Hello,

We supply handling units to builders of wheel and tyre lines, who fit them into their own machines. Several of them ask for a six-axis collaborative robot arm, on its own floor stand, with a gripper for car wheels. We expect to sell 500 sets a year.

The arm lifts finished 18-inch wheels from conveyors and lays them on pallets, two shifts a day. A wheel lies flat, outer face up, with only about 20 mm between neighbouring tyres. It is 620 mm across and 240 mm wide with its tyre and weighs 19 kg. It has five spokes with open windows between them. Its hub is 180 mm across, and the hub's back lies 80 mm below the outer face.

We need 30 kg of payload, gripper included, at 1,800 mm reach. The joints near the base must turn at 130°/s or more, those of the wrist at 250°/s or more. It must return to a taught point within 0.1 mm. Other tools must fit too, so the tool face follows ISO 9409-1-80-6-M8.

People work beside it, so ISO 10218-1 applies. If power fails, neither arm nor wheel may drop. No cable may run along the outside of the arm. The arm must be IP65 and work from 0 to 50 °C. Our cabinet gives it 96 V DC and at most 2,500 W.

The stand bolts to concrete with M16 anchors, fits a floor space of 600 × 650 mm with everything on it, and lifts the arm's mounting face at least 250 mm. Arm, stand and gripper together may weigh 190 kg.

We aim to pay about €30,000 a set. We know you machine, fabricate and assemble in house, and buy castings, forgings, mouldings, extrusions, composites, electronics and drive components from regular suppliers.

Kind regards

---

**What 30 kg at 1,800 mm asks**

1. **Load cases.** The wheel weighs 19 kg and the gripper about 9.4 kg, so about 1.6 kg of the payload is left. At full stretch 30 kg alone asks 30 × 9.81 × 1.8 = 530 N m of the shoulder. The links add about as much again. For wheel and gripper I estimate 1,050 N m with the wheel hanging down and up to 1,130 N m with it pointing outward, to be confirmed by weighing.

2. **Where the drives go.** Each joint carries its own drive. Motors at the shoulder with belts would lighten the arm: the elbow's motor and brake weigh 2.7 kg and cost 2.7 × 9.81 × 0.84 = 22 N m there. But belts would have to cross turning joints and would crowd the cable path. I accept the 22 N m.

3. **Proportions.** Shoulder to elbow is 840 mm, elbow to wrist 740 mm, and the wrist adds 220 mm: 1,800 mm. The two arms lie side by side, with centrelines 340 and 60 mm from the base axis. With radii of 88 and 70 mm, 122 mm stays free between them, so the forearm folds past the upper arm.

**Holding a wheel between its neighbours**

4. **Through the windows, not round the tyre.** Fingers round the tread would have to fit into a 20 mm gap and stand more than 310 mm from the centre. Five 20 mm fingers go through the windows instead and hook 12 mm under the hub.

5. **One cylinder for five fingers.** An electric cylinder moves a spider, whose push links swing the fingers. A 15 mm stroke turns them 16° and takes the hooks about 32 mm clear of the hub. At 1,500 N each link gives its finger about 16 N m. The wheel's weight tries to open it with 37 N × 43 mm = 1.6 N m. The cylinder's screw locks itself, so the grip survives a power cut.

**Four joint sizes**

6. **Gear, motor and bearing.** Each joint has a cup-type strain wave gear, a frameless motor and a crossed roller bearing. They are short, run without backlash and leave a hollow centre. Lasting torque is motor × ratio × 0.8, rounded down; the peak is found likewise, but held to what the gear bears:

| Joint | Gear | Lasting / peak | Asked by wheel and gripper |
|---|---|---|---|
| J1, J2 | size 50, 120:1 | 11 × 120 × 0.8 → 1,055 / 1,400 N m | J2: 1,050 to 1,130 (estimate) |
| J3 | size 40, 120:1 | 6 × 120 × 0.8 → 570 / 800 | 520 (estimate) |
| J4, J5 | size 32, 80:1 | 3.3 × 80 × 0.8 → 210 / 280 | J4: 165 |
| J6 | size 25, 100:1 | 1.75 × 100 × 0.8 → 140 / 200 | 29, for 30 kg 100 mm off its axis |

7. **Why J4 and J5 are not size 25.** Tool end, gripper and wheel are about 30.6 kg, centred 469 mm from J5. With the 220 mm offset the lever to J4 is √(469² + 220²) = 518 mm: 156 N m, and 165 with the wrist itself. Size 25 gives 140. The size 32 ring fills the Ø127 wrist, so the ledge that carries the drive lies behind the ring, and the seat screws pass through it.

8. **Brakes and position.** A spring-applied brake sits on each motor shaft. J2's holds 13 × 120 = 1,560 N m, J3's 840, J4's and J5's 240. A tube runs from the output back through the motor shaft, so one board reads both motor and output. Either of two stop lines alone removes torque and closes the brakes.

**Links that hide everything**

9. **Cored sand castings in A356.** The upper arm milled from solid would start as about 150 kg of aluminium for a casting of about 12 kg. At €30,000 a set that is out. High-pressure dies cannot form the closed, curved inside with plain slides, and 500 a year would hardly repay dies of this length. Sand cores form it with modest tooling. Walls are 7 mm in shoulder and upper arm, 6 in the forearm, 5 in the wrists.

10. **An opening at every bend.** Each bend is cut off on a slant, 2 to 6 mm beyond the crossing of its axes, so a straight driver reaches the bores. A moulded ABS cover closes it, and a snapped cap hides the cover's two screws. The three wrist bends share one cover and one cap, which saves tools.

11. **Cables.** The harness is Ø8 as far as the elbow, Ø6 through forearm and wrists and Ø4 to the tool. It runs through tubes with 21 and 12 mm bores. The power plugs, 15.5 × 8.1 and 10.2 × 5.2 mm, measure 17.5 and 11.4 mm corner to corner and pass. The earth plugs need 12.1 mm, so the wrists must get smaller ones. Clips on both sides of a joint (at J1 a clip and a cable gland) keep the twist away from the plugs.

**A stand that must not tip**

12. **Welded steel box.** J2's brake can pass on 1,560 N m in a stop. With the inertia force at shoulder height I allow 2,500 N m at the floor. The worst case is tipping over a corner, where one anchor takes the pull across the 470 mm diagonal: 2,500 / 0.47 = 5.3 kN. Whether M16 anchors bear that in the given concrete is to be worked out. Four 40 mm posts stand between a 10 mm floor plate and a 15 mm top plate, with 3 mm walls. A cast stand would need a large pattern for a shape that laser and saw make from stock. A side rail and a junction box are fitted.

**Making**

- Foot and links: sand cast, ends and rims machined, painted. The two long arms are bored on a gantry machine.
- Drive housings and hubs: turned 6061. Motor shafts: turned 42CrMo4 with ground seats.
- Covers and caps: injection moulded ABS. Cover gaskets: die-cut foam. Seam seals: moulded NBR.
- Gripper: fingers laser cut; plate, ribs, ring, spider and links milled; all 6061.
- Stand: S235, laser cut and sawn, powder coated.
- Bought: gears, bearings, motors, brakes, encoder rings, connectors, gripper cylinder.

**Assembly and service**

1. Build each drive on the bench. The gear's rigid ring goes over the cup while that is still round; the cam is turned in last.
2. Choose a shim so that the encoder rings run 0.4 mm from their sensors.
3. Screw J1 and J2 into the shoulder, fit the foot, thread the base harness and close its split gland.
4. Bolt the foot to the stand. Add each link, then the drive it carries, then its harness.
5. Fit tool end, covers, caps and gripper.
6. For service, cap and cover come off. Encoders and boards are not bonded, so brake and motor can be removed.

**Check against the brief**

- 30 kg at 1,800 mm: not yet shown for moving wheels, and **not met as a load that the motor holds all day**. With the wheel outward J2 is up to 7% over its lasting torque. The last 1.6 kg add 28 N m more, which puts even the hanging pose over. All of it is under the 1,400 N m peak, but the arm must speed up gently. Wheels travel hanging, and every way back is empty: 1,050 + 28 = 1,078 N m out and 1,078 − 19 × 9.81 × 1.8 = 743 back heat the motor like a steady √((1,078² + 743²) / 2) = 926, 12% under its 1,055. In longer waits J2's brake must carry the load. Speeding up and a 50 °C hall are still to be added to this sum, and the motor's temperature over a shift is to be tested. J3 has only 9% in hand on an estimate, and 6% with the last 1.6 kg; weighing must confirm it.
- Wheel, and 20 mm between tyres: met; even open, the fingers stay within 205 mm of the axis, and the tyre reaches 310. To find the windows the arm needs a camera, not in the model yet, or wheels that arrive turned alike: the buyer is to be asked.
- Speeds: met as top speeds, 150°/s at J1 and J2, 300°/s in the wrist. **Missed with 30 kg at full stretch**: lifting at 130°/s takes 1,078 × 2.27 / 0.8 = 3,060 W from J2's motor. Either the cabinet gives more or the lift is slower, which is for the buyer to say.
- 2,500 W: met only if the controller shares it out, brakes and tool end included. J2's motor at full torque and speed alone would deliver 1,055 × 2.62 / 0.8 = 3,450 W. Tool end and gripper also need 24 V, which the cabinet must supply too: an open question to the buyer.
- 0.1 mm repeatability: to be tested.
- Tool face: met. Threads, pin, recess and the 100 mm outer spigot follow the standard; on a 98 mm spigot, tools bored for 100 would have 2 mm of play. The M4 screws round it sit on a 107.8 mm circle, so that their 7.5 mm counterbores stay clear of it: 107.8 − 7.5 = 100.3 mm.
- Power failure: met by calculation (the brakes of J2, J3 and J4 hold 1,560, 840 and 240 N m against 1,130, 520 and 165); the drop as the brakes close is to be tested.
- No cable along the arm: met; outside are only the supply cable at the foot and the gripper's short lead at the tool.
- IP65, 0 to 50 °C: to be tested. The stand is not sealed.
- ISO 10218-1: **missed so far**, and to be assessed once people are safeguarded. Collisions are sensed from motor current, which is coarser than torque sensors, and joint ranges are limited by the controller, without hard stops. A floor scanner and a safety controller must slow the arm as someone comes near, stop it before he or she is in reach, and open the stop lines when a joint leaves its range. How many scanners that takes, and where they stand, has to be worked out with each machine builder, as conveyors and pallets hide part of the floor. The distances follow from the arm's stopping time, which is to be measured. It is also open how the safety controller learns the joint angles, since a single board reads both encoders of a joint. Moving among people would also need a safe limit on force, and measured hits and squeezes within ISO/TS 15066. This costs money and cycle time.
- Floor space: met, 525 × 586 mm of 600 × 650 over pads, rail, its buffer and its plugs. Mounting face: met, 280 mm for 250.
- Mass: met by estimate, about 170 kg of 190.
- Two shifts: catalogue ratings to be confirmed with the supplier, gear life to be worked out from them and tested.
- €30,000: not costed; to be done before release.

The model that follows still lacks the safety controller with its scanner, and earth plugs that pass the wrists' tubes. This holds up its release.

design.py (build123d, millimetres) builds the pieces and their assembly, and ends with product, the parts list, where each made piece names the folder of its shop programs. Its other words: bodies: what moves as one, the first standing still; joins: how the copies of a body hold; joints: a tree, each at 0 in the pose drawn; stops: copies that meet at the end of a range; loops: pins that close a linkage; couples: gears, screws, belts and cables; cables: drawn only; order: each copy with the way it comes from, and how far; show: about six seconds of the product at work; stands: false if it is held, hung or bolted down; mounted: what a wall, door or bench holds; yearly: how many are made in a year; spec: the ratings, loads, sizes and flows of such a product; drives: what moves each axis; tools: tool points with their payload; tolerances: datums, sizes and fits that matter, by piece. Part 1 of 4:

FILE: design.py
"""Six-axis collaborative arm, 30 kg at 1800 mm, on its pedestal, with a five-finger wheel gripper."""

import functools
import math
from collections import defaultdict
from types import SimpleNamespace as Sizes

from build123d import *


# ---------------------------------------------------------------- axes and pose
SHOULDER_H, UPPER_L, FORE_L = 386, 840, 740  # mounting face to J2, J2 to J3, J3 to J4
WRIST_SIDE, WRIST_L, FLANGE_L = 280, 220, 220  # J1 to J5 sideways, J4 to J6, J5 to the flange
FOOT_H = 160  # J1 seam above the mounting face
SEAM_Y, UPPER_Y, FORE_Y = 170, 340, WRIST_SIDE - WRIST_L  # from J1: seams of J2 and J3, middles of the arms
SHORT_LEG = 90  # of each wrist housing
SEAM_GAP = 0.6
LEAN, FOLD, TOOL_TURN = 21, 121, 22  # J2 from upright, J3 from straight, the flange's pin from +x

# ---------------------------------------------------------------- bends
# A bend joins a leg along X (radius rx) to a leg along Y (ry), and runs out at x and y. full: how square its back is.
# Its cover parts on a plane turned by slant, lift beyond the crossing of the axes; the cap's seat is floor higher.
WIDE_BRIDGE = Sizes(name="wide", span=160, legs=136, high=33, width=18, sheet=3, screw=4, posts=92, neck=70)
MIDDLE_BRIDGE = Sizes(name="middle", span=146, legs=124, high=30, width=18, sheet=3, screw=4, posts=76, neck=56)
SMALL_BRIDGE = Sizes(name="small", span=100, legs=83, high=24, width=13, sheet=2, screw=3, posts=54, neck=40)
SHOULDER = Sizes(name="Shoulder", rx=105, ry=105, x=150, y=150, full=2.7, wall=7, slant=45, lift=3, shift=0,
                 floor=53, band=3, cap=69.5, rib=(124, 112), bridge=WIDE_BRIDGE, screw=25)
ROOT = Sizes(name="Upper arm", rx=88, ry=105, x=200, y=150, full=2.55, wall=7, slant=40, lift=4, shift=-10,
             floor=42, band=3, cap=58, rib=(96, 103), bridge=WIDE_BRIDGE, screw=16)
ELBOW = Sizes(name="Elbow", rx=ROOT.rx, ry=95, x=165, y=150, full=2.5, wall=ROOT.wall, slant=43, lift=4, shift=-4,
              floor=40, band=3, cap=52, rib=(94, 88), bridge=MIDDLE_BRIDGE, screw=16)
FORE = Sizes(name="Forearm", rx=70, ry=ELBOW.ry, x=175, y=104, full=2.9, wall=6, slant=38, lift=6, shift=-12,
             floor=39, band=3, cap=61, rib=(88, 90), bridge=MIDDLE_BRIDGE, screw=16)
WRIST = Sizes(name="Wrist", rx=63.5, ry=63.5, x=87, y=87, full=2.72, wall=5, slant=45, lift=2, shift=0,
              floor=32.5, band=2.5, cap=41, rib=(74, 68), bridge=SMALL_BRIDGE, screw=12)
BENDS = {b.name: b for b in (SHOULDER, ROOT, ELBOW, FORE, WRIST)}
ROUND, CHEEKS = math.sqrt(0.5), 0.27  # fullness of a circle's quarter; what the cheeks add, so that a cap is a rounded square
COVER_WALL, GASKET, GASKET_SQUEEZED, BARB, NECK_WALL = 2.5, 2, 1.3, 0.35, 0.95
NECK_SLOT = Sizes(count=12, wide=2, high=5, draft=1)  # in a cap's neck, up to high over the cover's floor
COVER_FILLET = 4  # inside, between a cover's floor and its wall
CAP_LAND = 0.8  # a cap's rim ends square, not in a feather edge
SEAL_LAND, SEAL_STRETCH, LIP = 0.7, 0.8, Sizes(thick=0.8, touches=1.2, high=2)  # the lip of a cap's seal, over the cap's rim
GUIDE = Sizes(angles=(45, 135, 225, 315), thick=1.3, long=5, below=3, play=0.8)  # ribs that lead a cover into its opening
MESH_PLAY = 0.01  # of each pilot that centres cam, cup or ring of a gear
SPOT_FACE, PILOT_PLAY, BOND, PIN_PRESS, SEAT_PRESS = 2, 0.04, 0.03, 0.03, 0.008  # a ball bearing's seat is ground to k5

# ---------------------------------------------------------------- drives
# Connectors: the socket's length, width and height, the height with its plug in, and the pitch of its contacts.
XT60 = Sizes(name="XT60", title="XT60, 2-way, 30 A and 60 A peak", long=15.5, wide=8.1, high=16, top=22, pitch=7.2, grams=4)
XT30 = Sizes(name="XT30", title="XT30U, 2-way, 15 A and 30 A peak", long=10.2, wide=5.2, high=10, top=16, pitch=5, grams=1)
MEGA_FIT = Sizes(name="Mega-Fit", title="Mega-Fit, 6-way, 23 A a pin", long=18.1, wide=12.2, high=14.8, top=24, pitch=5.7, grams=5)
MICRO_FIT = Sizes(name="Micro-Fit 6-way", title="Micro-Fit 3.0, 6-way, 8.5 A a pin", long=12.6, wide=7.4, high=9.9, top=17.5, pitch=3, grams=2)
MICRO_PAIR = Sizes(name="Micro-Fit 2-way", title="Micro-Fit 3.0, 2-way, 8.5 A a pin", long=6.6, wide=7.4, high=9.9, top=17.5, pitch=3, grams=1)
NANO_FIT = Sizes(name="Nano-Fit", title="Nano-Fit, 6-way, 6.5 A a pin", long=8.4, wide=6, high=9.9, top=16, pitch=2.5, grams=1)
CLIK_MATE = Sizes(name="CLIK-Mate", title="CLIK-Mate 2.0, 8-way, 3 A a pin", long=20, wide=7.5, high=8.3, top=9.5, pitch=2, grams=1)
PH_2, PH_4 = (Sizes(name=f"PH {n}-way", title=f"JST PH, {n}-way, 2 A a pin", long=2 * n + 1.9, wide=4.5, high=6, top=8, pitch=2, grams=0.3) for n in (2, 4))
# Holes of the thicker pins and pegs: (diameter, spots), by socket.
PIN_HOLES = {XT60.name: [(4.5, [(-3.6, 0), (3.6, 0)])], XT30.name: [(1.8, [(-2.5, 0), (2.5, 0)])],
             MEGA_FIT.name: [(1.8, [(x * MEGA_FIT.pitch, y * MEGA_FIT.pitch) for x in (-1, 0, 1) for y in (-0.5, 0.5)]), (3, [(-10.9, -3.2), (10.9, -3.2)])]}
# The harness: its sleeve as far as J3, in the wrists and to the tool; in it the 96 V and earth cores (4 and 2 mm2) and the signal lead.
ARM_LOOM, WRIST_LOOM, TOOL_LOOM, SIGNAL_LEAD = Sizes(d=8, core=3.2), Sizes(d=6, core=2.3), Sizes(d=4, core=1.6), 3
CABLE_BEND = 3.1  # radius, in diameters

# A drive lies along z, from its output face (z = 0) back to its boards. Screw rings are (size, circle, count, length).
# rings: the output ring's outside, the motor ring's inside and outside. scales: (sensor, pole width, pole pairs) of the two.
# Each phase of a motor has two cores (2 and 0.5 mm2), each on a contact of its own. The stators are wound tooth by tooth, so their coils
# stand out little. At 16 kPa in the air gap, shut in and uncooled, the four motors give 12.8, 6.4, 3.38 and 1.96 N m for long.
LARGE_TAIL = Sizes(name="large", journal=40, bearing=52, seal=47, end=38, bore=28, rotor_bore=46, tube=25, tube_bore=21,
                   steady=32, key=6, clip=(36, 1.75), screw=4, brake_l=22, brake_circle=80, brake_screw=30, brake_watts=20,
                   wave=(0.5, 5), tie_angle=45, board=104, board_hole=22, posts=94, plugs=43.5, power=XT60, motor=MEGA_FIT, motor_r=27,
                   rings=(44.5, 50, 66), scales=(("iC-MU200", 2, 32), ("iC-MU150", 1.5, 64)), shim=(21.5, 24), core=2.6, lead=9, lead_r=49.5,
                   heat=Sizes(x=-46, post=(15, 40), plate=8, pad=(26, 36), screws=(-56, 14), screw=60))
SMALL_TAIL = Sizes(name="small", journal=25, bearing=37, seal=32, end=24, bore=17.5, rotor_bore=31, tube=15, tube_bore=12,
                   steady=21, key=3, clip=(22.9, 1.2), screw=3, brake_l=17, brake_circle=50, brake_screw=25, brake_watts=8,
                   wave=(0.4, 4), tie_angle=67.5, board=78, board_hole=14, posts=68, plugs=31.5, power=XT30, motor=MICRO_FIT, motor_r=19.5,
                   rings=(29, 41, 55), scales=(("iC-MU", 1.28, 32), ("iC-MU", 1.28, 64)), shim=(12.5, 14), core=1.3, lead=5, lead_r=31,
                   heat=Sizes(x=-33, post=(8, 20), plate=3, pad=(17, 24), screws=(-37.5, 6), screw=50))
SIZE_50 = Sizes(size=50, ratio=120, tail=LARGE_TAIL, bearing=196, race=152, outer=(7, 32), register=168, flange=52, seam=52,
                hub=90, web=14, ledge=20, link_screws=(8, 130, 12, 25), seat_screws=(6, 184, 16, 55), unit_screw=35,
                cup=18, boss=(80, 40, 8), cup_screws=(12, 60, 8, 25), cup_pins=(8, 68), pitch=127, ring=170, spline=(58, 82), pilot=132, cord=1.5,
                ring_screws=(8, 150, 16, 40), tie_screw=80, cam=20, stator=148, rotor=110, stack=42, coil=5, can=168, brake=90)
SIZE_40 = Sizes(size=40, ratio=120, tail=LARGE_TAIL, bearing=170, race=128, outer=(7, 29), register=138, flange=40, seam=24,
                hub=80, web=14, ledge=22, link_screws=(8, 106, 12, 25), seat_screws=(6, 158, 16, 45), unit_screw=30,
                cup=15, boss=(64, 32, 6), cup_screws=(10, 50, 8, 20), cup_pins=(6, 55), pitch=102, ring=135, spline=(48, 68), pilot=106, cord=1.5,
                ring_screws=(6, 120, 16, 30), tie_screw=80, cam=18, stator=110, rotor=82, stack=38, coil=4, can=126, brake=90)
SIZE_25 = Sizes(size=25, ratio=100, tail=SMALL_TAIL, bearing=110, race=80, outer=(5, 20), register=88, flange=27, seam=15,
                hub=50, web=8, ledge=15, link_screws=(5, 66, 12, 16), seat_screws=(4, 102, 12, 30), unit_screw=20,
                cup=10, boss=(40, 20, 3), cup_screws=(6, 30, 8, 12), cup_pins=(4, 34), pitch=63, ring=85, spline=(35, 47), pilot=65, cord=1,
                ring_screws=(4, 75, 16, 20), tie_screw=65, cam=12, stator=68, rotor=51, stack=30, coil=3, can=84, brake=56)
# J4 and J5. Size 32 has the output face, length, shaft, tube and boards of size 25. Its rigid ring fills the wrist, so the link's ledge lies behind it:
# the seat screws pass through bearing, gear housing, ring and the motor's flange. Every fourth hole of their circle takes a unit screw and a tie screw.
SIZE_32 = Sizes(**vars(SIZE_25) | dict(
    size=32, ratio=80, outer=(6, 16), register=91, flange=57, ledge=12, seat_screws=(5, 100, 16, 60), unit_screw=40,
    boss=(52, 26, 3), cup_screws=(8, 40, 8, 12), cup_pins=(5, 45), pitch=81, ring=110, spline=(38, 54), pilot=86,
    ring_screws=None, tie_screw=55, stator=85, rotor=67, can=90, brake=65))
SEAT_SEAL = Sizes(bore=108, cord=1.5, z=22, wide=2, deep=1.2, gap=0.15)  # the O-ring between size 32's gear housing and its link
TIE_EAR = Sizes(tip=4, root=6.5, notch=20)  # radii of the ears on size 32's bearing plate, and the notches of the ledge that let them pass
MOTOR_COLLAR, CAM_WEB = 4, 3  # the collar centres size 32 in its ledge
BALL_W, STEADY_W, SEAL_W, WAVE_W, WAVE_FREE, PLATE, SPIGOT, HUB_T = 7, 4, 4, 2, 3, 8, 2, 5
ROTOR_DISH = {"large": (8, 8, 4), "small": (6, 6, 3)}  # rim, web and hub of the dished rotors; the rim is magnets and back iron
SHIELD, STANDOFF, SPACER, BOARD, THERMAL_PAD = 1.5, 12, 6, 1.6, 2
COUNTER_PLATE, DISC_T, DISC_LIFT, DISC_PLAY = 1.8, 3, 0.2, 0.05  # of a brake
RING_T, RING_LIP, RING_PITCH, SET_SCREW = 3, 0.8, 0.5, Sizes(d=2.5, long=6, z=-6.5)  # of the encoder rings
SENSOR_H, SENSOR_GAP, RING_SHIM = 0.9, 0.4, 0.2  # a sensor's package, the air between it and its ring, and the usual shim that sets this
POST_ANGLES, LEAD_ANGLE, BRAKE_LEAD_ANGLE, STACKER_ANGLE = (0, 135, 230), 95, -113, -110
# The harness that twists in a drive's tube ends on one side of its board, the one that lies in its link on the other.
PLUG_ANGLES = {"link power": 45, "link signal": 68, "tube power": -45, "tube signal": -68, "motor": LEAD_ANGLE, "brake": -91, "sensor": 116}
CLIP, PILLAR = Sizes(screw=3, angle=-30, width=8, wall=1, tab=2, rim=3.5), 20  # P-clips of the harness, and their pillars
EARTH = Sizes(screw=4, angle=30, ring=0.8, tab=6.3, neck=5, high=13, wire=15, barrel=8)  # a double tab on each link
EARTH_EARS = {"Shoulder": [(25, 80)], "Elbow": [(25, 65)]}  # in the covers' openings
J2_CLOCK = 90  # J2's drive is turned in its seat, so that its plugs clear those of J1
GLAND = Sizes(d=20, pitch=1.5, thread=6, flats=24, high=24)  # split, so that it closes round the finished harness and seals it into J1

# ---------------------------------------------------------------- foot, tool end
FOOT_W, FOOT_FULL, RIM_H, FLARE_H, FOOT_WALL, PAD_H = 280, 1.02, 19, 95, 8, 14
FOOT_BOLTS = [(x * 116.91, y * 67.5) for x in (1, -1) for y in (1, -1)] + [(0, 127), (0, -127)]
FOOT_PIN, FOOT_SLOT, FOOT_PIN_DEPTH = (15, -122), (15, 122.5), 9.5
POCKET_R, POCKET_W = 125, 36
OUTLET_Z, OUTLET_L, OUTLET_NECK, CLAMP_X, CLAMP_PITCH, CLAMP_BITE = 26, 25, 24, -122, 40, 1.5
TOOL_D, TOOL_L, TOOL_SEAMS, FITTING_Z = 2 * WRIST.rx, 81, (14, 24, 58), 43.5  # from the flange's face
TOOL_SPIGOT, TOOL_CIRCLE, TOOL_RECESS = (100, 10), 80, 50
TOOL_BORE, TOOL_PILOT, TOOL_BACK, LIGHT_SEAT, TOOL_SCREWS = 97, 96.9, 30, 117, (4, 107.8, 12, 50)
TOOL_BOARD, TOOL_POSTS, TOOL_POST_ANGLES = 76, 64, (45, 135, 225, 315)
FITTINGS = {"button": 0, "signal": 90, "power": 180, "light": 300}
TOOL_HEADERS = {"button": PH_2, "signal": CLIK_MATE, "power": CLIK_MATE, "light": PH_4}
TOOL_HEADER_R, TOOL_SOCKET, TOOL_CLIP_ANGLE, TOOL_LOOP_R = 19, (5, -31), 300, 43
PORT = Sizes(d=8, collar=11, seat=49, high=3)  # the M8 connectors screw in from inside, against a flat
LIGHT_GASKET, LIGHT_GASKET_SQUEEZED = 1, 0.8

# ---------------------------------------------------------------- gripper: (radius, height) from the flange's face
FINGERS, FINGER_T, FORK_W, FORK_GAP, RIB_T, PIN, EYE = 5, 20, 35, 21, 15, 8, 10
KNUCKLE, FINGER_TOP, LINK_FOOT = (127, -171), (122, -29), (66, -196)
STAR_Z, RING_Z, RING_R, SPIDER_R, PLATE_T, STROKE = (-10, 9), -162, 108, 56, 18, 15
FORK_SLOT, FORK_ROUND, ACCESS, RIB_PIN, RIB_PINS = 50, 8, 14, 5, (60, 82)
WHEEL = Sizes(d=620, width=240, rim=500, top=-246, hub=90, under=-326, bore=66, studs=(15, 112))
FINGER_OUTLINE = [(107, -17, 11), (139, -17, 25), (201, -133, 6), (174, -292, 30), (108, WHEEL.under - 22, 8), (WHEEL.hub + 4, WHEEL.under - 22, 8),
                  (WHEEL.hub - 12, WHEEL.under - 5, 3), (WHEEL.hub - 12, WHEEL.under, 2), (WHEEL.hub, WHEEL.under, 1), (WHEEL.hub, WHEEL.under + 16, 3),
                  (116, WHEEL.under + 12, 10), (152, -280, 30), (165, -204, 22), (116, -178, 8), (116, -163, 8), (178, -136, 10),
                  (134, -60, 30), (112, -38, 10)]
RIB_OUTLINE = [(54, STAR_Z[0], 0), (82, STAR_Z[0], 0), (84, -60, 150), (RING_R, -135, 40), (RING_R, RING_Z, 0), (54, RING_Z, 0)]
RIB_WINDOW = [(62, -34, 4), (72, -34, 4), (74, -64, 60), (88, -108, 4), (62, -108, 4)]
RIB_SCREWS, STAR_SCREW, CYLINDER = (68, 96), 72, Sizes(d=64, top=-22, rod=20, circle=44)

# ---------------------------------------------------------------- pedestal
STAND = Sizes(x=480, y=430, high=280, top=15, base=10, post=40, sheet=3, door=(-95, 120), pull=(0, 130), box=(-149, 112))
POST_BOLT, POST_PAD = 22, Sizes(size=(28, 32, 10), below=105)  # on the outer face of each post, from its top
RAIL = Sizes(side=30, wall=2, length=580, z=90, bolt=95, buffer=112, strap=180, stud=230)  # its fittings, from its rear end

EDGE_BREAK = 0.5  # round both faces of the fingers and of the pedestal's plates
PITCH = {2.5: 0.45, 3: 0.5, 4: 0.7, 5: 0.8, 6: 1, 8: 1.25, 10: 1.5, 12: 1.75, 16: 2}
CLEAR = {3: 3.4, 4: 4.5, 5: 5.5, 6: 6.6, 8: 9, 10: 11, 12: 13.5, 16: 17.5}
HEAD = {3: (5.5, 2.5), 4: (7, 3), 5: (8.5, 4), 6: (10, 5), 8: (13, 6), 10: (16, 8), 12: (18, 10)}  # ISO 4762: head, key
HEXAGON = {8: (13, 5.3), 16: (24, 10)}  # ISO 4017: across the flats, height
WASHER = {8: (8.4, 16, 1.6), 10: (10.5, 20, 2), 16: (17, 30, 3)}  # ISO 7089: bore, outside, thickness
CLINCH = {3: (4.2, 6.3, 1.5), 4: (5.4, 7.9, 2), 5: (6.4, 8.7, 2)}  # self-clinching nuts: shank, body, height
COUNTERBORE = {4: 7.5, 5: 11, 6: 11, 8: 14}
POINT = math.tan(math.radians(20)) / 2  # a 140 degree drill's point, per diameter


# ================================================================ features
def polar(r, angle):
    return r * math.cos(math.radians(angle)), r * math.sin(math.radians(angle))


def circle_of(d, count, start=None):
    """Evenly spaced spots; they straddle the x axis unless a start is given."""
    return [polar(d / 2, (180 / count if start is None else start) + 360 * k / count) for k in range(count)]


def frame(origin, x, z):
    return Location(Plane(origin, x_dir=x, z_dir=z))


def chamfered(profile):
    """(r, z) corners; one with a third number is chamfered by it."""
    points = []
    for k, corner in enumerate(profile):
        if len(corner) == 2:
            points.append(corner)
            continue
        for other in (profile[k - 1], profile[(k + 1) % len(profile)]):
            share = corner[2] / math.dist(corner[:2], other[:2])
            points.append((corner[0] + (other[0] - corner[0]) * share, corner[1] + (other[1] - corner[1]) * share))
    return points


def half_section(profile, at=Location()):
    with BuildSketch(Plane.XZ) as sketch:
        with BuildLine():
            Polyline(*chamfered(profile), close=True)
        make_face()
    return at * sketch.sketch


def rounded_outline(corners):
    """(x, y, radius) corners."""
    with BuildSketch() as sketch:
        with BuildLine():
            Polyline(*[c[:2] for c in corners], close=True)
        make_face()
        for x, y, radius in corners:
            if radius:
                fillet(sketch.vertices().sort_by_distance((x, y, 0))[0], radius)
    return sketch.sketch


def ring(bore, outside, z0, z1):
    return [(bore / 2, z0), (outside / 2, z0), (outside / 2, z1), (bore / 2, z1)]


def holes(kind, d, spots, z0, z1, through=False, at=Location(), pitch=None):
    """A pattern that is drilled, tapped, reamed or sunk (flat-bottomed) from z0 to z1."""
    return Sizes(kind=kind, d=d, spots=spots, z0=z0, z1=z1, through=through, at=at, way=1 if z1 > z0 else -1, pitch=pitch or PITCH.get(d, 0))


def bolt_holes(size, spots, z0, z1, at=Location()):
    return holes("drill", CLEAR[size], spots, z0, z1, True, at)


def pilot_drill(h):
    """The drill that goes first: its size, and how far past the finished depth it is still full."""
    return {"tap": (round(h.d - h.pitch, 1), 2 * h.pitch), "ream": (round(h.d - 0.2, 1), 1)}.get(h.kind, (h.d, 0))


def hole_tools(patterns):
    tools = []
    for h in patterns:
        drill, more = pilot_drill(h)
        depth = abs(h.z1 - h.z0)
        steps = [(0, 0), (h.d / 2, 0), (h.d / 2, depth)]
        if h.through or h.kind == "sink":
            steps += [(0, depth)]
        else:
            steps += [(drill / 2, depth), (drill / 2, depth + more)] * bool(more) + [(0, depth + more + POINT * drill)]
        tool = Solid.revolve(half_section([(r, h.z0 + h.way * z) for r, z in steps]).face(), 360, Axis.Z)
        tools += [h.at * Pos(x, y) * tool for x, y in h.spots]
    return tools


def turned(profile, patterns=()):
    with BuildPart() as piece:
        revolve(half_section(profile), Axis.Z)
        if patterns:
            add(hole_tools(patterns), mode=Mode.SUBTRACT)
    return piece.part


# ================================================================ skin of the links
def oval(inner, outer, across, back=ROUND, front=ROUND):
    """Four conic quarters through two opposite points, reaching across to each side."""
    middle = (inner + outer) / 2
    quarters = [((inner, inner + across, middle + across), front), ((middle + across, outer + across, outer), back),
                ((outer, outer - across, middle - across), back), ((middle - across, inner - across, inner), front)]
    return Face(Wire([Edge.make_bezier(*points, weights=[1, full, 1]) for points, full in quarters]))


def bend_section(b, t, wall=0):
    """The section at t, from 0 on the X leg to 1 on the Y leg, wall inside the skin."""
    rx, ry, grown = b.rx - wall, b.ry - wall, min(t / 0.625, 1)
    outer = Vector((b.x + ry) * (1 - t) ** b.full - ry, (b.y + rx) * t ** b.full - rx)
    inner = Vector((b.x - ry) * (1 - t) ** 2 + ry, (b.y - rx) * t ** 2 + rx)
    half = rx + (ry - rx) * grown ** 2 * (3 - 2 * grown)
    cheek = CHEEKS * (math.sin(2 * math.pi * t) * math.sin(math.pi * t)) ** 2
    return oval(inner, outer, Vector(0, 0, half), ROUND + cheek)


@functools.cache
def bend_body(name, wall):
    with BuildPart() as body:
        loft([bend_section(BENDS[name], k / 16, wall) for k in range(17)])
    return body.part


def cover_frame(b):
    along, out = Vector(*polar(1, -b.slant)), Vector(*polar(1, 270 - b.slant))
    return frame(out * b.lift + along * b.shift, along, out)


def end_on_x(x, kind, drive, b):
    """An end of a link: z runs into the link from its face. studs: what else is screwed to the web of a mouth."""
    return Sizes(at=frame((x, 0, 0), (0, -1, 0), (-1, 0, 0)), kind=kind, drive=drive, r=b.rx, wall=b.wall, studs=(EARTH,))


def end_on_y(y, kind, drive, b, at=Location(), studs=()):
    return Sizes(at=at * frame((0, y, 0), (1, 0, 0), (0, -1, 0)), kind=kind, drive=drive, r=b.ry, wall=b.wall, studs=studs)


def wrist_link(long_leg, drive):
    x = SHORT_LEG - SEAM_GAP
    return Sizes(bends=[(WRIST, Location(), long_leg)], x=x, tip=WRIST.rx,
                 ends=[end_on_x(x, "mouth", SIZE_25, WRIST), end_on_y(long_leg, "seat", drive, WRIST)])


# A seat carries a drive, a mouth takes a drive's output, a nose copies an output.
AT_ELBOW, ARM_LEG, FORE_LEG = Pos(UPPER_L, 0, 0) * Rot(0, 180, 0), UPPER_Y - SEAM_Y, SEAM_Y - FORE_Y - SEAM_GAP
SHOULDER_LINK = Sizes(bends=[(SHOULDER, Location(), SEAM_Y)], x=SHOULDER_H - FOOT_H, tip=SHOULDER.rx,
                      ends=[end_on_x(SHOULDER_H - FOOT_H, "seat", SIZE_50, SHOULDER), end_on_y(SEAM_Y, "seat", SIZE_50, SHOULDER)])
UPPER_LINK = Sizes(bends=[(ROOT, Location(), ARM_LEG - SEAM_GAP), (ELBOW, AT_ELBOW, ARM_LEG)], x=UPPER_L - ELBOW.x, tip=ROOT.rx,
                   ends=[end_on_y(ARM_LEG - SEAM_GAP, "mouth", SIZE_50, ROOT, studs=(CLIP,)), end_on_y(ARM_LEG, "seat", SIZE_40, ELBOW, AT_ELBOW)])
FORE_LINK = Sizes(bends=[(FORE, Location(), FORE_LEG)], x=FORE_L - SHORT_LEG, tip=WRIST.rx,
                  ends=[end_on_y(FORE_LEG, "mouth", SIZE_40, FORE, studs=(EARTH, CLIP)), end_on_x(FORE_L - SHORT_LEG, "nose", SIZE_25, WRIST)])
WRIST_LINK, LAST_LINK = wrist_link(WRIST_L - SHORT_LEG, SIZE_32), wrist_link(FLANGE_L - TOOL_L - SEAM_GAP, SIZE_25)
FOOT_END = Sizes(at=frame((0, 0, FOOT_H - SEAM_GAP), (1, 0, 0), (0, 0, -1)), kind="mouth", drive=SIZE_50, r=SHOULDER.rx, wall=FOOT_WALL, studs=(EARTH,))
NOSE_WALL, NOSE_BORE = 6, 30


def link_body(link, wall=0):
    """The skin as one solid, or what lies wall inside it."""
    first, tip = link.bends[0][0], link.tip - wall
    with BuildPart() as body:
        loft([bend_section(first, 0, wall), oval(Vector(link.x, tip), Vector(link.x, -tip), Vector(0, 0, tip))], ruled=True)
        for b, at, leg in link.bends:
            add(at * bend_body(b.name, wall))
            extrude(at * bend_section(b, 1, wall), leg - b.y, dir=(0, 1, 0))
    return body.part


def mouth_depth(d):
    return d.seam - SEAM_GAP


def end_depth(end):
    """How far in from its face an end is cast solid."""
    d = end.drive
    return {"mouth": mouth_depth(d) + d.web + SPOT_FACE, "seat": d.flange - d.seam + d.ledge, "nose": NOSE_WALL}[end.kind]


def ledge_bore(d):
    return (d.can if d is SIZE_32 else d.ring) + 1


def end_bores(end):
    """The machined steps of an end, from its face inward: (diameter, depth)."""
    d = end.drive
    if end.kind == "mouth":
        return [(d.bearing + 6, SEAL_W), (d.bearing + 2, mouth_depth(d)), (d.hub, end_depth(end))]
    if end.kind == "seat":
        return [(d.bearing + 1, d.flange - d.seam)] * (d.flange > d.seam) + [(ledge_bore(d), end_depth(end))]
    return []


def bore_profile(end):
    profile, z = [(0, 0)], 0
    for diameter, depth in end_bores(end):
        profile += [(diameter / 2 + 0.5, z), (diameter / 2, z + 0.5), (diameter / 2, depth)]
        z = depth
    return profile + [(0, z)]


def nose_profile(d):
    return [(NOSE_BORE / 2, 1), (d.bearing / 2, 1), (d.bearing / 2, -d.seam, 0.5), ((d.hub - PILOT_PLAY) / 2, -d.seam),
            ((d.hub - PILOT_PLAY) / 2, -d.seam - HUB_T, 0.5), (NOSE_BORE / 2, -d.seam - HUB_T)]


def bulkhead(end):
    """What is cast solid at an end; it runs into the wall on a slope."""
    depth, r = end_depth(end), end.r - end.wall
    return end.at * turned([(0, -1), (r + 30, -1), (r + 30, max(depth - 11, 0)), (r + 1, depth + 5), (r - 4, depth), (0, depth)])


def dowel_spot(d):
    return [(d.link_screws[1] / 2, 0)]


def web_spot(d, angle):
    return polar(d.link_screws[1] / 2, angle)


def end_holes(end):
    d, depth = end.drive, end_depth(end)
    size, circle, count, length = d.seat_screws if end.kind == "seat" else d.link_screws
    spots = circle_of(circle, count)
    if end.kind == "seat":
        through = d is SIZE_32
        return [holes("tap", size, seat_spots(d), d.flange - d.seam, depth if through else d.outer[0] + length - d.seam + 2 * PITCH[size], through, end.at)]
    if end.kind == "nose":
        return [holes("tap", size, spots, -d.seam, 10 - d.seam, at=end.at),
                holes("ream", size - PIN_PRESS, dowel_spot(d), -d.seam, size - d.seam, at=end.at)]
    return [bolt_holes(size, spots, mouth_depth(d), depth, end.at), holes("ream", size, dowel_spot(d), mouth_depth(d), depth, True, end.at),
            *[holes("tap", stud.screw, [web_spot(d, stud.angle)], mouth_depth(d), depth, True, end.at) for stud in end.studs],
            holes("sink", round(2.25 * size), spots + [web_spot(d, stud.angle) for stud in end.studs], depth + 1, depth - SPOT_FACE, at=end.at)]


def ledge_notches(end):
    """The bearing plate's ears and the tie screws pass here."""
    d = end.drive
    return holes("sink", TIE_EAR.notch, circle_of(d.can, d.seat_screws[2])[::4], d.flange - d.seam, end_depth(end) + 1, True, end.at)


def bridge_spots(bridge):
    return [(0, bridge.span / 2), (0, -bridge.span / 2)]


def ear_spots(b):
    return bridge_spots(b.bridge) + EARTH_EARS.get(b.name, [])


def lug_holes(b, at):
    return [holes("tap", b.bridge.screw, ear_spots(b), 0, -10, at=at * cover_frame(b))]


def lugs(b):
    """Two ears inside the cover's opening, for its bridge; shoulder and elbow have a third for their earth."""
    with BuildPart() as ears:
        for x, y in ear_spots(b):
            side = math.copysign(1, y)
            root = Plane((x, y - side * (b.bridge.screw + 2), -4), x_dir=(1, 0, 0), z_dir=(0, side, 0))
            with BuildSketch(root):
                RectangleRounded(b.bridge.width - 2, 22, 3)
            extrude(amount=30, taper=-3)
    return ears.part


def link_room(link):
    with BuildPart() as room:
        add(link_body(link, link.bends[0][0].wall))
        add([bulkhead(end) for end in link.ends], mode=Mode.SUBTRACT)
        add([at * cover_frame(b) * lugs(b) for b, at, _ in link.bends], mode=Mode.SUBTRACT)
    return room.part


def cast_link(link):
    with BuildPart() as piece:
        add(link_body(link))
        add(link_room(link), mode=Mode.SUBTRACT)
        for b, at, _ in link.bends:
            with BuildSketch(Plane(at * cover_frame(b))):
                Rectangle(4 * b.ry, 3 * b.ry)
            extrude(amount=b.ry, mode=Mode.SUBTRACT)
            add(hole_tools(lug_holes(b, at)), mode=Mode.SUBTRACT)
        for end in link.ends:
            if end.kind == "nose":
                add(end.at * turned(nose_profile(end.drive)))
                add(end.at * turned(ring(0, NOSE_BORE, -1, NOSE_WALL + 1)), mode=Mode.SUBTRACT)
            else:
                add(end.at * turned(bore_profile(end)), mode=Mode.SUBTRACT)
            add(hole_tools(end_holes(end)), mode=Mode.SUBTRACT)
            if end.drive is SIZE_32:
                add(hole_tools([ledge_notches(end)]), mode=Mode.SUBTRACT)
    return piece.part


def make_shoulder():
    return cast_link(SHOULDER_LINK)


def make_upper_arm():
    return cast_link(UPPER_LINK)


def make_forearm():
    return cast_link(FORE_LINK)


def make_wrist_housing():
    return cast_link(WRIST_LINK)


def make_last_wrist_housing():
    return cast_link(LAST_LINK)


# ================================================================ foot
FOOT_DRAFT = math.tan(math.radians(1.1))


def foot_section(z, half, full=ROUND):
    return oval(Vector(half, 0, z), Vector(-half, 0, z), Vector(0, half, 0), full, full)


def foot_body(wall=0, below=0, above=0):
    """A rounded square rim that flares into the column."""
    top, rim = FOOT_H - SEAM_GAP, FOOT_W / 2 - RIM_H * FOOT_DRAFT - wall
    column = lambda z: SHOULDER.rx - wall + (top - z) * FOOT_DRAFT
    flare = []
    for k in range(9):
        z, out = RIM_H - wall / 2 + (FLARE_H - RIM_H) * k / 8, (1 - k / 8) ** 2.6
        flare.append(foot_section(z, column(z) + (rim - column(z)) * out, ROUND + (FOOT_FULL - ROUND) * out))
    with BuildPart() as body:
        loft([foot_section(-below, FOOT_W / 2 + below * FOOT_DRAFT - wall, FOOT_FULL), flare[0]], ruled=True)
        loft(flare)
        loft([flare[-1], foot_section(top + above, column(top + above))], ruled=True)
    return body.part


def scallops(width, z0):
    """A slot that runs outward from each bolt, from z0 up."""
    with BuildPart() as slots:
        with BuildSketch(Plane.XY.offset(z0)):
            with PolarLocations(POCKET_R + 20, len(FOOT_BOLTS), 30):
                SlotCenterToCenter(40, width)
        extrude(amount=FLARE_H - 12 - z0, taper=1.5 if z0 < 0 else -1.1)
    return slots.part


def foot_outside(below=0, above=0):
    with BuildPart() as body:
        add(foot_body(0, below, above))
        with BuildSketch(Plane.XY.offset(RIM_H - 6)):
            with Locations((-FOOT_W / 2 + 26, 0)):
                RectangleRounded(48, 68, 7)
        extrude(amount=38, taper=1.5)
        add(scallops(POCKET_W - 2, PAD_H), mode=Mode.SUBTRACT)
    return body.part


def foot_room(below=1):
    with BuildPart() as room:
        add(foot_body(FOOT_WALL, below))
        add(bulkhead(FOOT_END), mode=Mode.SUBTRACT)
        add(scallops(POCKET_W + 16, -30), mode=Mode.SUBTRACT)
        with BuildSketch(Plane.XY.offset(-below)):  # a niche for the cable clamp
            with Locations((CLAMP_X + 10, 0)):
                RectangleRounded(36, 57, 3)
        extrude(amount=OUTLET_Z + below, taper=1.5)
        with BuildSketch(Plane.XY.offset(OUTLET_Z)):  # the saddle for the cable clamp
            with Locations((CLAMP_X - 9, 0)):
                RectangleRounded(30, 60, 4)
        extrude(amount=40, taper=-2, mode=Mode.SUBTRACT)
    return room.part


OUTLET = frame((-FOOT_W / 2, 0, OUTLET_Z), (0, 1, 0), (1, 0, 0))
CLAMP_SPOTS = [(CLAMP_X, CLAMP_PITCH / 2), (CLAMP_X, -CLAMP_PITCH / 2)]


def foot_holes():
    return end_holes(FOOT_END) + [
        holes("drill", 12, FOOT_BOLTS, 0, PAD_H + 1, True), holes("sink", WASHER[10][1] + 1, FOOT_BOLTS, PAD_H + 1, PAD_H - SPOT_FACE),
        holes("ream", 8, [FOOT_PIN], 0, FOOT_PIN_DEPTH), holes("tap", 4, CLAMP_SPOTS, OUTLET_Z, OUTLET_Z + 10),
        holes("sink", 32, [(0, 0)], -1, 4, at=OUTLET), holes("sink", OUTLET_NECK, [(0, 0)], 4, 30, at=OUTLET)]


def make_foot():
    with BuildPart() as piece:
        add(foot_outside())
        add(foot_room(), mode=Mode.SUBTRACT)
        add(FOOT_END.at * turned(bore_profile(FOOT_END)), mode=Mode.SUBTRACT)
        add(hole_tools(foot_holes()), mode=Mode.SUBTRACT)
        with BuildSketch():
            with Locations(FOOT_SLOT):
                SlotCenterToCenter(5, 8, rotation=90)
        extrude(amount=FOOT_PIN_DEPTH, mode=Mode.SUBTRACT)
    return piece.part


CLAMP_SIZE = (52, 17, 10)
CLAMP_EDGE = frame((0, 0, 0), (1, 0, 0), (0, 1, 0))


def cable_clamp_holes():
    return [bolt_holes(4, [(CLAMP_PITCH / 2, 0), (-CLAMP_PITCH / 2, 0)], -CLAMP_SIZE[1], 0, CLAMP_EDGE)]


def cable_clamp_outline():
    with BuildSketch() as outline:
        with Locations((0, -CLAMP_SIZE[1] / 2)):
            RectangleRounded(*CLAMP_SIZE[:2], 1)
        with Locations((0, CLAMP_BITE)):
            Circle(OUTLET_NECK / 2, mode=Mode.SUBTRACT)
    return outline.sketch


def make_cable_clamp():
    with BuildPart() as piece:
        extrude(cable_clamp_outline(), CLAMP_SIZE[2] / 2, both=True)
        add(hole_tools(cable_clamp_holes()), mode=Mode.SUBTRACT)
    return piece.part


def make_cable_outlet():
    neck = OUTLET_NECK / 2 + 0.25
    return turned([(ARM_LOOM.d / 2, -OUTLET_L), (15, -OUTLET_L, 1), (15, 4), (neck, 4), (neck, 26, 1), (ARM_LOOM.d / 2, 26)])


# ================================================================ covers: z = 0 is the rim of the casting
def dome(b, wall, z0, z1):
    """The slice of a bend's skin between two heights over its rim."""
    with BuildPart() as piece:
        add(cover_frame(b).inverse() * bend_body(b.name, wall))
        with BuildSketch(Plane.XY.offset(z0)):
            Rectangle(4 * b.ry, 3 * b.ry)
        extrude(amount=z1 - z0, mode=Mode.INTERSECT)
    return piece.part


def post_spots(bridge):
    return [(0, bridge.posts / 2), (0, -bridge.posts / 2)]


def peg_x(b):
    return b.bridge.neck / 2 + 9


def cover_outside(b, z0=GASKET_SQUEEZED):
    with BuildPart() as body:
        add(dome(b, 0, z0, b.floor))
        with BuildSketch(Plane.XY.offset(b.floor)):  # a rib that places the cap's seal
            RectangleRounded(*b.rib, 0.49 * min(b.rib))
            RectangleRounded(b.rib[0] - 3, b.rib[1] - 3, 0.49 * min(b.rib) - 1.5, mode=Mode.SUBTRACT)
        extrude(amount=2)
    return body.part


def cover_room(b, z0=0):
    bridge, under = b.bridge, b.floor - COVER_WALL
    with BuildPart() as room:
        add(dome(b, COVER_WALL, z0, under))
        fillet(room.faces().filter_by(Axis.Z).sort_by(Axis.Z)[-1].edges(), COVER_FILLET)
        with Locations(*[(x, y, bridge.high) for x, y in post_spots(bridge)]):
            r, high = CLEAR[bridge.screw] / 2, b.floor - bridge.high
            Cone(r + 1.7, r + 1.7 + high / 60, high, align=(Align.CENTER, Align.CENTER, Align.MIN), mode=Mode.SUBTRACT)
            Cone(r + high / 80, r, high, align=(Align.CENTER, Align.CENTER, Align.MIN))
        with BuildSketch(Plane.XY.offset(under)):  # for the cap's neck and peg
            Circle(bridge.neck / 2)
            with Locations((peg_x(b), 0)):
                Circle(1.5)
        extrude(amount=COVER_WALL)
    return room.part


def opening(b):
    """The inner edge of the casting's rim."""
    return dome(b, b.wall, 0, 5).faces().sort_by(Axis.Z)[0].outer_wire()


def cover_guides(b):
    """Four ribs whose ends stand in the casting's opening."""
    edge = opening(b)
    with BuildPart() as ribs:
        for angle in GUIDE.angles:
            share = max((k / 200 for k in range(200)), key=lambda t: (edge % t).cross(Vector(*polar(1, angle))).length * (edge @ t).dot(Vector(*polar(1, angle))))
            inward = (edge % share).cross(Vector(0, 0, 1))
            root = Plane(edge @ share, x_dir=inward * -math.copysign(1, inward.dot(edge @ share)), z_dir=(0, 0, 1))
            with BuildSketch(root.offset(-GUIDE.below)):
                with Locations((GUIDE.play + GUIDE.long, 0)):
                    Rectangle(3 * b.wall, GUIDE.thick, align=(Align.MAX, Align.CENTER))
            extrude(amount=b.floor, taper=-0.5)
            with BuildSketch(Plane(root.location * Rot(90, 0, 0))):  # it clears the gasket, and has a lead-in
                Polygon((GUIDE.play - 0.1, GASKET + 0.5), (-3 * b.wall, GASKET + 0.5), (-3 * b.wall, -GUIDE.below), (GUIDE.play + 1.5, -GUIDE.below),
                        (GUIDE.play, -1), align=None)
            extrude(amount=GUIDE.thick, both=True, mode=Mode.SUBTRACT)
        add(dome(b, COVER_WALL / 2, -GUIDE.below - 1, b.floor), mode=Mode.INTERSECT)
    return ribs.part


def make_cover(b):
    with BuildPart() as piece:
        add(cover_outside(b))
        add(cover_room(b), mode=Mode.SUBTRACT)
        add(cover_guides(b))
    return piece.part


def cap_rim(b):
    return b.floor + b.band


def cap_neck(b):
    """A thin neck whose bead snaps under the cover's floor and is prised out over its back ramp, and a peg that clocks it."""
    r, under, top = b.bridge.neck / 2 - 0.03, b.floor - COVER_WALL, b.ry
    lean = (top - under) / 70
    with BuildPart() as neck:
        revolve(half_section([(r - NECK_WALL, under - 3.6), (r - 0.2, under - 3.6), (r + BARB, under - 0.8), (r + BARB, under - BARB), (r, under),
                              (r, b.floor + 0.5), (r + BARB + 0.05, b.floor + 1), (r + BARB + 0.05 + lean, top), (r - NECK_WALL - lean, top)]), Axis.Z)
        add(Pos(peg_x(b), 0) * turned([(0, under - 1), (1.2, under - 1, 0.3), (1.2 + lean, top), (0, top)]))
        add(dome(b, COVER_WALL / 2, under - 4, top), mode=Mode.INTERSECT)
    return neck.part


def neck_slots(b):
    """They part the neck into spring fingers, so that a hand presses the cap on and prises it off."""
    half, top, long = NECK_SLOT.wide / 2, b.floor + NECK_SLOT.high, 3 * NECK_SLOT.high
    right = [(half + long * math.tan(math.radians(NECK_SLOT.draft)), top - long, 0), (half, top, half / 2)]
    outline = rounded_outline(right + [(-y, z, r) for y, z, r in right[::-1]])
    with BuildPart() as slots:
        for k in range(NECK_SLOT.count):
            extrude(Plane.YZ.rotated((0, 0, 360 * k / NECK_SLOT.count)).offset(b.bridge.neck / 2) * outline, 2 * NECK_WALL, both=True)
    return slots.part


def cap_outside(b):
    with BuildPart() as body:
        add(dome(b, 0, cap_rim(b) + CAP_LAND, b.ry))
        extrude(body.faces().sort_by(Axis.Z)[0], CAP_LAND)
        Box(4 * b.ry, 2 * b.cap, 3 * b.ry, mode=Mode.INTERSECT)  # a flat on each side, one of them for the gate
    return body.part


def make_cap(b):
    with BuildPart() as piece:
        add(cap_outside(b))
        add(dome(b, COVER_WALL, b.floor, b.ry), mode=Mode.SUBTRACT)
        add(cap_neck(b))
        add(neck_slots(b), mode=Mode.SUBTRACT)
    return piece.part


def cap_seal_bore(b):
    with BuildPart() as bore:
        with BuildSketch(Plane.XY.offset(b.floor)):
            RectangleRounded(b.rib[0] - 2 * SEAL_STRETCH, b.rib[1] - 2 * SEAL_STRETCH, 0.49 * min(b.rib) - SEAL_STRETCH)  # stretched over the cover's rib
        extrude(amount=b.band)
    return bore.part


def cap_seal_lip(b):
    """The cap's inside bends it over with a small part of the force that the snap holds."""
    line = Pos(0, 0, -LIP.touches) * dome(b, COVER_WALL, cap_rim(b) + LIP.touches, b.ry).faces().sort_by(Axis.Z)[0].outer_wire()
    spots = [line @ (k / 48) for k in range(48)]
    inward = [(line % (k / 48)).cross(Vector(0, 0, 1)) for k in range(48)]
    inward = [n * math.copysign(LIP.thick, -n.dot(p)) for p, n in zip(spots, inward)]
    outer, inner = (Wire([Edge.make_spline(points, periodic=True)]) for points in (spots, [p + n for p, n in zip(spots, inward)]))
    return Face(outer, [inner])


def cap_seal_outside(b):
    with BuildPart() as body:
        add(dome(b, 0, b.floor + SEAL_LAND, cap_rim(b)))
        extrude(body.faces().sort_by(Axis.Z)[0], SEAL_LAND)
        extrude(cap_seal_lip(b), LIP.high, dir=(0, 0, 1))
    return body.part


def make_cap_seal(b):
    with BuildPart() as piece:
        add(cap_seal_outside(b))
        add(cap_seal_bore(b), mode=Mode.SUBTRACT)
    return piece.part


def gasket_outline(b):
    outer = dome(b, 0, GASKET / 2, 5).faces().sort_by(Axis.Z)[0].moved(Pos(0, 0, -GASKET / 2))
    return Face(outer.outer_wire(), [opening(b)])


def make_gasket(b):
    with BuildPart() as piece:
        extrude(gasket_outline(b), GASKET, dir=(0, 0, 1))
    return piece.part


def bridge_holes(bridge):
    return [holes("drill", CLINCH[bridge.screw][0], post_spots(bridge), bridge.high, bridge.high - bridge.sheet, True),
            bolt_holes(bridge.screw, bridge_spots(bridge), bridge.sheet, 0)]


def bridge_tip(bridge):
    return bridge.span / 2 + bridge.screw + 0.5


def make_bridge(bridge):
    t, leg, tip, high = bridge.sheet, bridge.legs / 2, bridge_tip(bridge), bridge.high
    right = [(leg + t, high, 2 * t), (leg + t, t, t), (tip, t, 0), (tip, 0, 0), (leg, 0, 2 * t), (leg, high - t, t)]
    with BuildPart() as piece:
        extrude(Plane.YZ * rounded_outline(right + [(-y, z, r) for y, z, r in right[::-1]]), bridge.width / 2, both=True)
        add(hole_tools(bridge_holes(bridge)), mode=Mode.SUBTRACT)
    return piece.part


# ================================================================ drives
def shaft_drive(d):
    """The drive whose motor shaft and cable tube it takes."""
    return SIZE_25 if d is SIZE_32 else d


def levels(d):
    """Where the parts behind the gear lie along z."""
    z, kin = Sizes(wall=d.spline[1]), shaft_drive(d)
    z.floor = kin.spline[1] + PLATE
    z.spring = z.floor - BALL_W - WAVE_W
    z.seal = z.spring - SEAL_W - 0.5
    z.cam = z.seal - 2.5 - d.cam
    z.room = max(z.floor, kin.spline[1] + kin.ring_screws[0] + 2)  # the stator's room begins behind the pockets of the ring's screws
    z.stack = z.room + 1 + d.coil
    z.plate = z.stack + d.stack + d.coil + 1 + SPIGOT
    z.brake = z.plate + PLATE
    z.shield = z.brake + d.tail.brake_l
    z.shaft = z.shield + 6
    z.encoder = z.shield + STANDOFF
    z.rings = z.encoder - SENSOR_H - SENSOR_GAP
    z.board = z.encoder + BOARD + SPACER
    z.top = z.board + BOARD
    return z


def screw_spots(screws):
    return circle_of(screws[1], screws[2])


def cup_pin_spots(d):
    return circle_of(d.cup_pins[1], 2, 45)

def cup_pin_floor(d):
    return d.cup + d.boss[2] - 2 * d.cup_pins[0]


def hub_spots(d):
    return circle_of(d.hub - 2 * d.tail.screw - 2, 4, 0)


def unit_spots(d):
    return plate_spots(d) if d is SIZE_32 else circle_of(d.seat_screws[1], 2, 0)


def plate_spots(d):
    return screw_spots(d.seat_screws)[::4] if d is SIZE_32 else circle_of((d.stator + d.can) / 2, 4, d.tail.tie_angle)


def seat_spots(d):
    return [spot for spot in screw_spots(d.seat_screws) if spot not in plate_spots(d)]


def lead_radius(d):
    """The motor's lead rises from the coils, clear of the rotor: through the boards' notch, or outside their rim."""
    return max(d.tail.lead_r, (d.rotor + d.tail.lead) / 2 + 1.5)


def brake_spots(tail):
    return circle_of(tail.brake_circle, 3)


def stacker_r(tail):
    return tail.board / 2 - 7


def board_spots(tail):
    return [polar(tail.posts / 2, a) for a in POST_ANGLES]


def drive_sockets(tail):
    """The kind of each socket on a drive board, and its distance from the axis."""
    kinds = {"power": tail.power, "signal": NANO_FIT, "motor": tail.motor, "brake": MICRO_PAIR, "sensor": PH_2}
    return {name: (kinds[name.split()[-1]], tail.motor_r if name == "motor" else tail.plugs) for name in PLUG_ANGLES}


def socket_place(name, r):
    return Rot(0, 0, PLUG_ANGLES[name] - 90) * Pos(0, r)


def gear_housing_profile(d):
    bore, face, rear, gland = d.pilot / 2, d.outer[1], d.spline[0], 1.4 * d.cord
    register, seat, land = (d.register - MESH_PLAY) / 2, (ledge_bore(d) - 2 * PILOT_PLAY) / 2, (d.bearing + 1) / 2 - SEAT_SEAL.gap
    if d is SIZE_32:
        outside = [(land, face, 0.5), (land, rear, 0.5)]
    else:
        outside = [(d.bearing / 2, face, 0.5), (d.bearing / 2, d.flange, 0.3), (seat, d.flange), (seat, rear, 0.5)]
    return [(bore, face - SPIGOT, 0.3), (register, face - SPIGOT, 0.5), (register, face), *outside, (bore + gland, rear),
            (bore + gland, rear - 0.8 * d.cord), (bore, rear - 0.8 * d.cord)]


def seat_seal_groove(d):
    s, bore = SEAT_SEAL, d.bearing + 1
    return ring(bore - 2 * s.deep, bore, s.z - s.wide / 2, s.z + s.wide / 2)


def seat_holes(d, z0, z1):
    return bolt_holes(d.seat_screws[0], seat_spots(d), z0, z1)


def gear_housing_holes(d):
    if d is SIZE_32:
        return [seat_holes(d, d.outer[1], d.spline[0]), bolt_holes(4, unit_spots(d), d.outer[1], d.spline[0])]
    size, _, _, length = d.ring_screws
    return [holes("tap", size, screw_spots(d.ring_screws), d.spline[0], d.spline[1] - length - 2),
            seat_holes(d, d.outer[1], d.flange),
            holes("tap", 4, unit_spots(d), d.outer[1], min(d.outer[1] + 12, d.flange), d.flange - d.outer[1] <= 12)]


def make_gear_housing(d):
    with BuildPart() as piece:
        revolve(half_section(gear_housing_profile(d)), Axis.Z)
        if d is SIZE_32:
            revolve(half_section(seat_seal_groove(d)), Axis.Z, mode=Mode.SUBTRACT)
        add(hole_tools(gear_housing_holes(d)), mode=Mode.SUBTRACT)
    return piece.part


def motor_housing_profile(d):
    z, t, seat = levels(d), d.tail, d.tail.bearing / 2
    nose, pilot = seat + 2, (d.pilot - MESH_PLAY) / 2
    if d is SIZE_32:
        collar = ledge_bore(d) / 2 - PILOT_PLAY
        outside = [(d.ring / 2, d.flange, 0.5), (collar, d.flange), (collar, d.flange + MOTOR_COLLAR), (d.can / 2, d.flange + MOTOR_COLLAR + 1)]
    else:
        collar = z.wall + d.ring_screws[0] + 6
        outside = [(d.ring / 2, collar), (d.can / 2, collar + (d.ring - d.can) / 4)]
    return [(t.journal / 2 + 1.5, z.seal - 1.5), (nose, z.seal - 1.5, 0.5), (nose, z.wall - SPIGOT), (pilot, z.wall - SPIGOT, 0.5),
            (pilot, z.wall), (d.ring / 2, z.wall, 0.5), *outside,
            (d.can / 2, z.plate, 0.5), (d.stator / 2, z.plate, 0.5), (d.stator / 2, z.stack), (d.stator / 2 - 2, z.stack),
            (d.stator / 2 - 2, z.room), (seat, z.room, 0.5), (seat, z.spring),
            (t.seal / 2, z.spring, 0.3), (t.seal / 2, z.seal), (t.journal / 2 + 1.5, z.seal)]


def motor_housing_holes(d):
    """Pockets over the heads of the rigid ring's screws, and the ways of the four tie screws. Size 32 has only the holes of its flange."""
    if d is SIZE_32:
        return [seat_holes(d, d.spline[1], d.flange), bolt_holes(4, plate_spots(d), d.spline[1], d.flange)]
    z, size = levels(d), d.ring_screws[0]
    return [holes("sink", COUNTERBORE[size], screw_spots(d.ring_screws), z.wall, z.wall + size + 0.5), bolt_holes(4, plate_spots(d), z.wall, z.plate)]


def make_motor_housing(d):
    return turned(motor_housing_profile(d), motor_housing_holes(d))


def bearing_plate_profile(d):
    """The locating bearing lies between its shoulder and the brake."""
    t, pilot, floor = d.tail, (d.stator - MESH_PLAY) / 2, PLATE - BALL_W
    rim = (d.ring if d is SIZE_32 else d.can) / 2
    return [(t.seal / 2, -SPIGOT, 0.3), (pilot, -SPIGOT, 0.4), (pilot, 0), (rim, 0, 0.3), (rim, PLATE, 0.5),
            (t.bearing / 2, PLATE, 0.5), (t.bearing / 2, floor), (t.seal / 2, floor)]


def bearing_plate_holes(d):
    t = d.tail
    return [bolt_holes(4, plate_spots(d), PLATE, 0), holes("tap", t.screw, brake_spots(t) + heat_spots(t), PLATE, -SPIGOT, True),
            holes("drill", t.lead - 0.2, [polar(lead_radius(d), LEAD_ANGLE)], PLATE, -SPIGOT, True)]


def eared_outline(d):
    """A disc with an ear for each tie screw, where these run outside the motor."""
    with BuildSketch() as outline:
        Circle(d.can / 2)
        with PolarLocations(d.seat_screws[1] / 2 - 2 * TIE_EAR.tip, 4, 180 / d.seat_screws[2]):
            RegularPolygon(4 * TIE_EAR.tip, 3)
        fillet(outline.vertices().sort_by_distance((0, 0, 0))[-4:], TIE_EAR.tip)
        fillet(outline.edges().filter_by(GeomType.LINE).vertices().sort_by_distance((0, 0, 0))[:8], TIE_EAR.root)
    return outline.sketch


def make_bearing_plate(d):
    with BuildPart() as piece:
        revolve(half_section(bearing_plate_profile(d)), Axis.Z)
        if d is SIZE_32:
            extrude(eared_outline(d), PLATE, both=True, mode=Mode.INTERSECT)
        add(hole_tools(bearing_plate_holes(d)), mode=Mode.SUBTRACT)
    return piece.part


def clip_levels(d):
    """The rear faces of the circlips ahead of the cam and behind the brake's hub."""
    return levels(d).cam, levels(d).brake + brake_hub_length(d.tail) + d.tail.clip[1] + 0.1


def clip_grooves(d):
    return [ring(d.tail.clip[0], d.tail.end + 1, z - d.tail.clip[1] - 0.1, z) for z in clip_levels(d)]


def motor_shaft_profile(d):
    z, t = levels(d), d.tail
    end, journal, step, seat = (t.end - PILOT_PLAY) / 2, (t.journal + SEAT_PRESS) / 2, t.journal / 2 + 1.5, (t.rotor_bore - PILOT_PLAY) / 2
    cam, rear, steady = (t.end - MESH_PLAY) / 2, z.brake - BALL_W, (t.steady + BOND) / 2
    return [(t.bore / 2, z.cam - 4, 0.3), (cam, z.cam - 4, 0.5), (cam, z.cam + d.cam), (journal, z.cam + d.cam, 0.3),
            (journal, z.floor), (step, z.floor), (step, z.floor + 2), (t.rotor_bore / 2 + 2, z.floor + 2, 0.3),
            (t.rotor_bore / 2 + 2, z.stack, 0.3), (seat, z.stack), (seat, z.stack + d.stack + 1, 0.5), (step, z.stack + d.stack + 1),
            (step, rear), (journal, rear), (journal, z.brake - 0.3, 0.3), (end, z.brake - 0.3), (end, z.shaft, 0.3),
            (steady, z.shaft, 0.3), (steady, z.shaft - STEADY_W - 0.1), (t.bore / 2, z.shaft - STEADY_W - 0.1)]


def key_length(tail):
    return 2 * tail.key + 4


def brake_hub_length(tail):
    return key_length(tail) + 2


def key_floor(tail):
    return tail.end / 2 - 0.6 * tail.key


def key_levels(d):
    return levels(d).cam + d.cam / 2, levels(d).brake + 1 + key_length(d.tail) / 2


def make_motor_shaft(d):
    with BuildPart() as piece:
        revolve(half_section(motor_shaft_profile(d)), Axis.Z)
        for groove in clip_grooves(d):  # DIN 471
            revolve(half_section(groove), Axis.Z, mode=Mode.SUBTRACT)
        with BuildSketch(Plane.YZ.offset(key_floor(d.tail))):  # DIN 6885 keyways for cam and brake
            with Locations(*[(0, z) for z in key_levels(d)]):
                SlotOverall(key_length(d.tail), d.tail.key, rotation=90)
        extrude(amount=d.tail.key, mode=Mode.SUBTRACT)
    return piece.part


def output_hub_profile(d, mouth=None):
    """Its mouth takes a grommet that leaves the tube's whole bore to the plugs."""
    t, pilot, spigot, rear = d.tail, (d.hub - PILOT_PLAY) / 2, (d.boss[1] - MESH_PLAY) / 2, d.cup + d.boss[2] - 0.5
    mouth = mouth or t.tube_bore + 2
    return [(mouth / 2, -HUB_T, 0.3), (pilot, -HUB_T, 0.5), (pilot, 0), (spigot, 0), (spigot, rear, 0.5),
            ((t.tube + BOND) / 2, rear, 0.5), ((t.tube + BOND) / 2, 1), (mouth / 2, 1)]


def output_hub_holes(d):
    return [bolt_holes(d.tail.screw, hub_spots(d), -HUB_T, 0)]


def make_output_hub(d):
    return turned(output_hub_profile(d), output_hub_holes(d))


BASE_HUB_PROFILE = output_hub_profile(SIZE_50, GLAND.d - 4)
BASE_HUB_HOLES = output_hub_holes(SIZE_50) + [holes("tap", GLAND.d, [(0, 0)], -HUB_T, 1, True, pitch=GLAND.pitch)]


def make_base_hub():
    """J1's hub takes a cable gland, which shuts the arm off from the open foot."""
    return turned(BASE_HUB_PROFILE, BASE_HUB_HOLES)
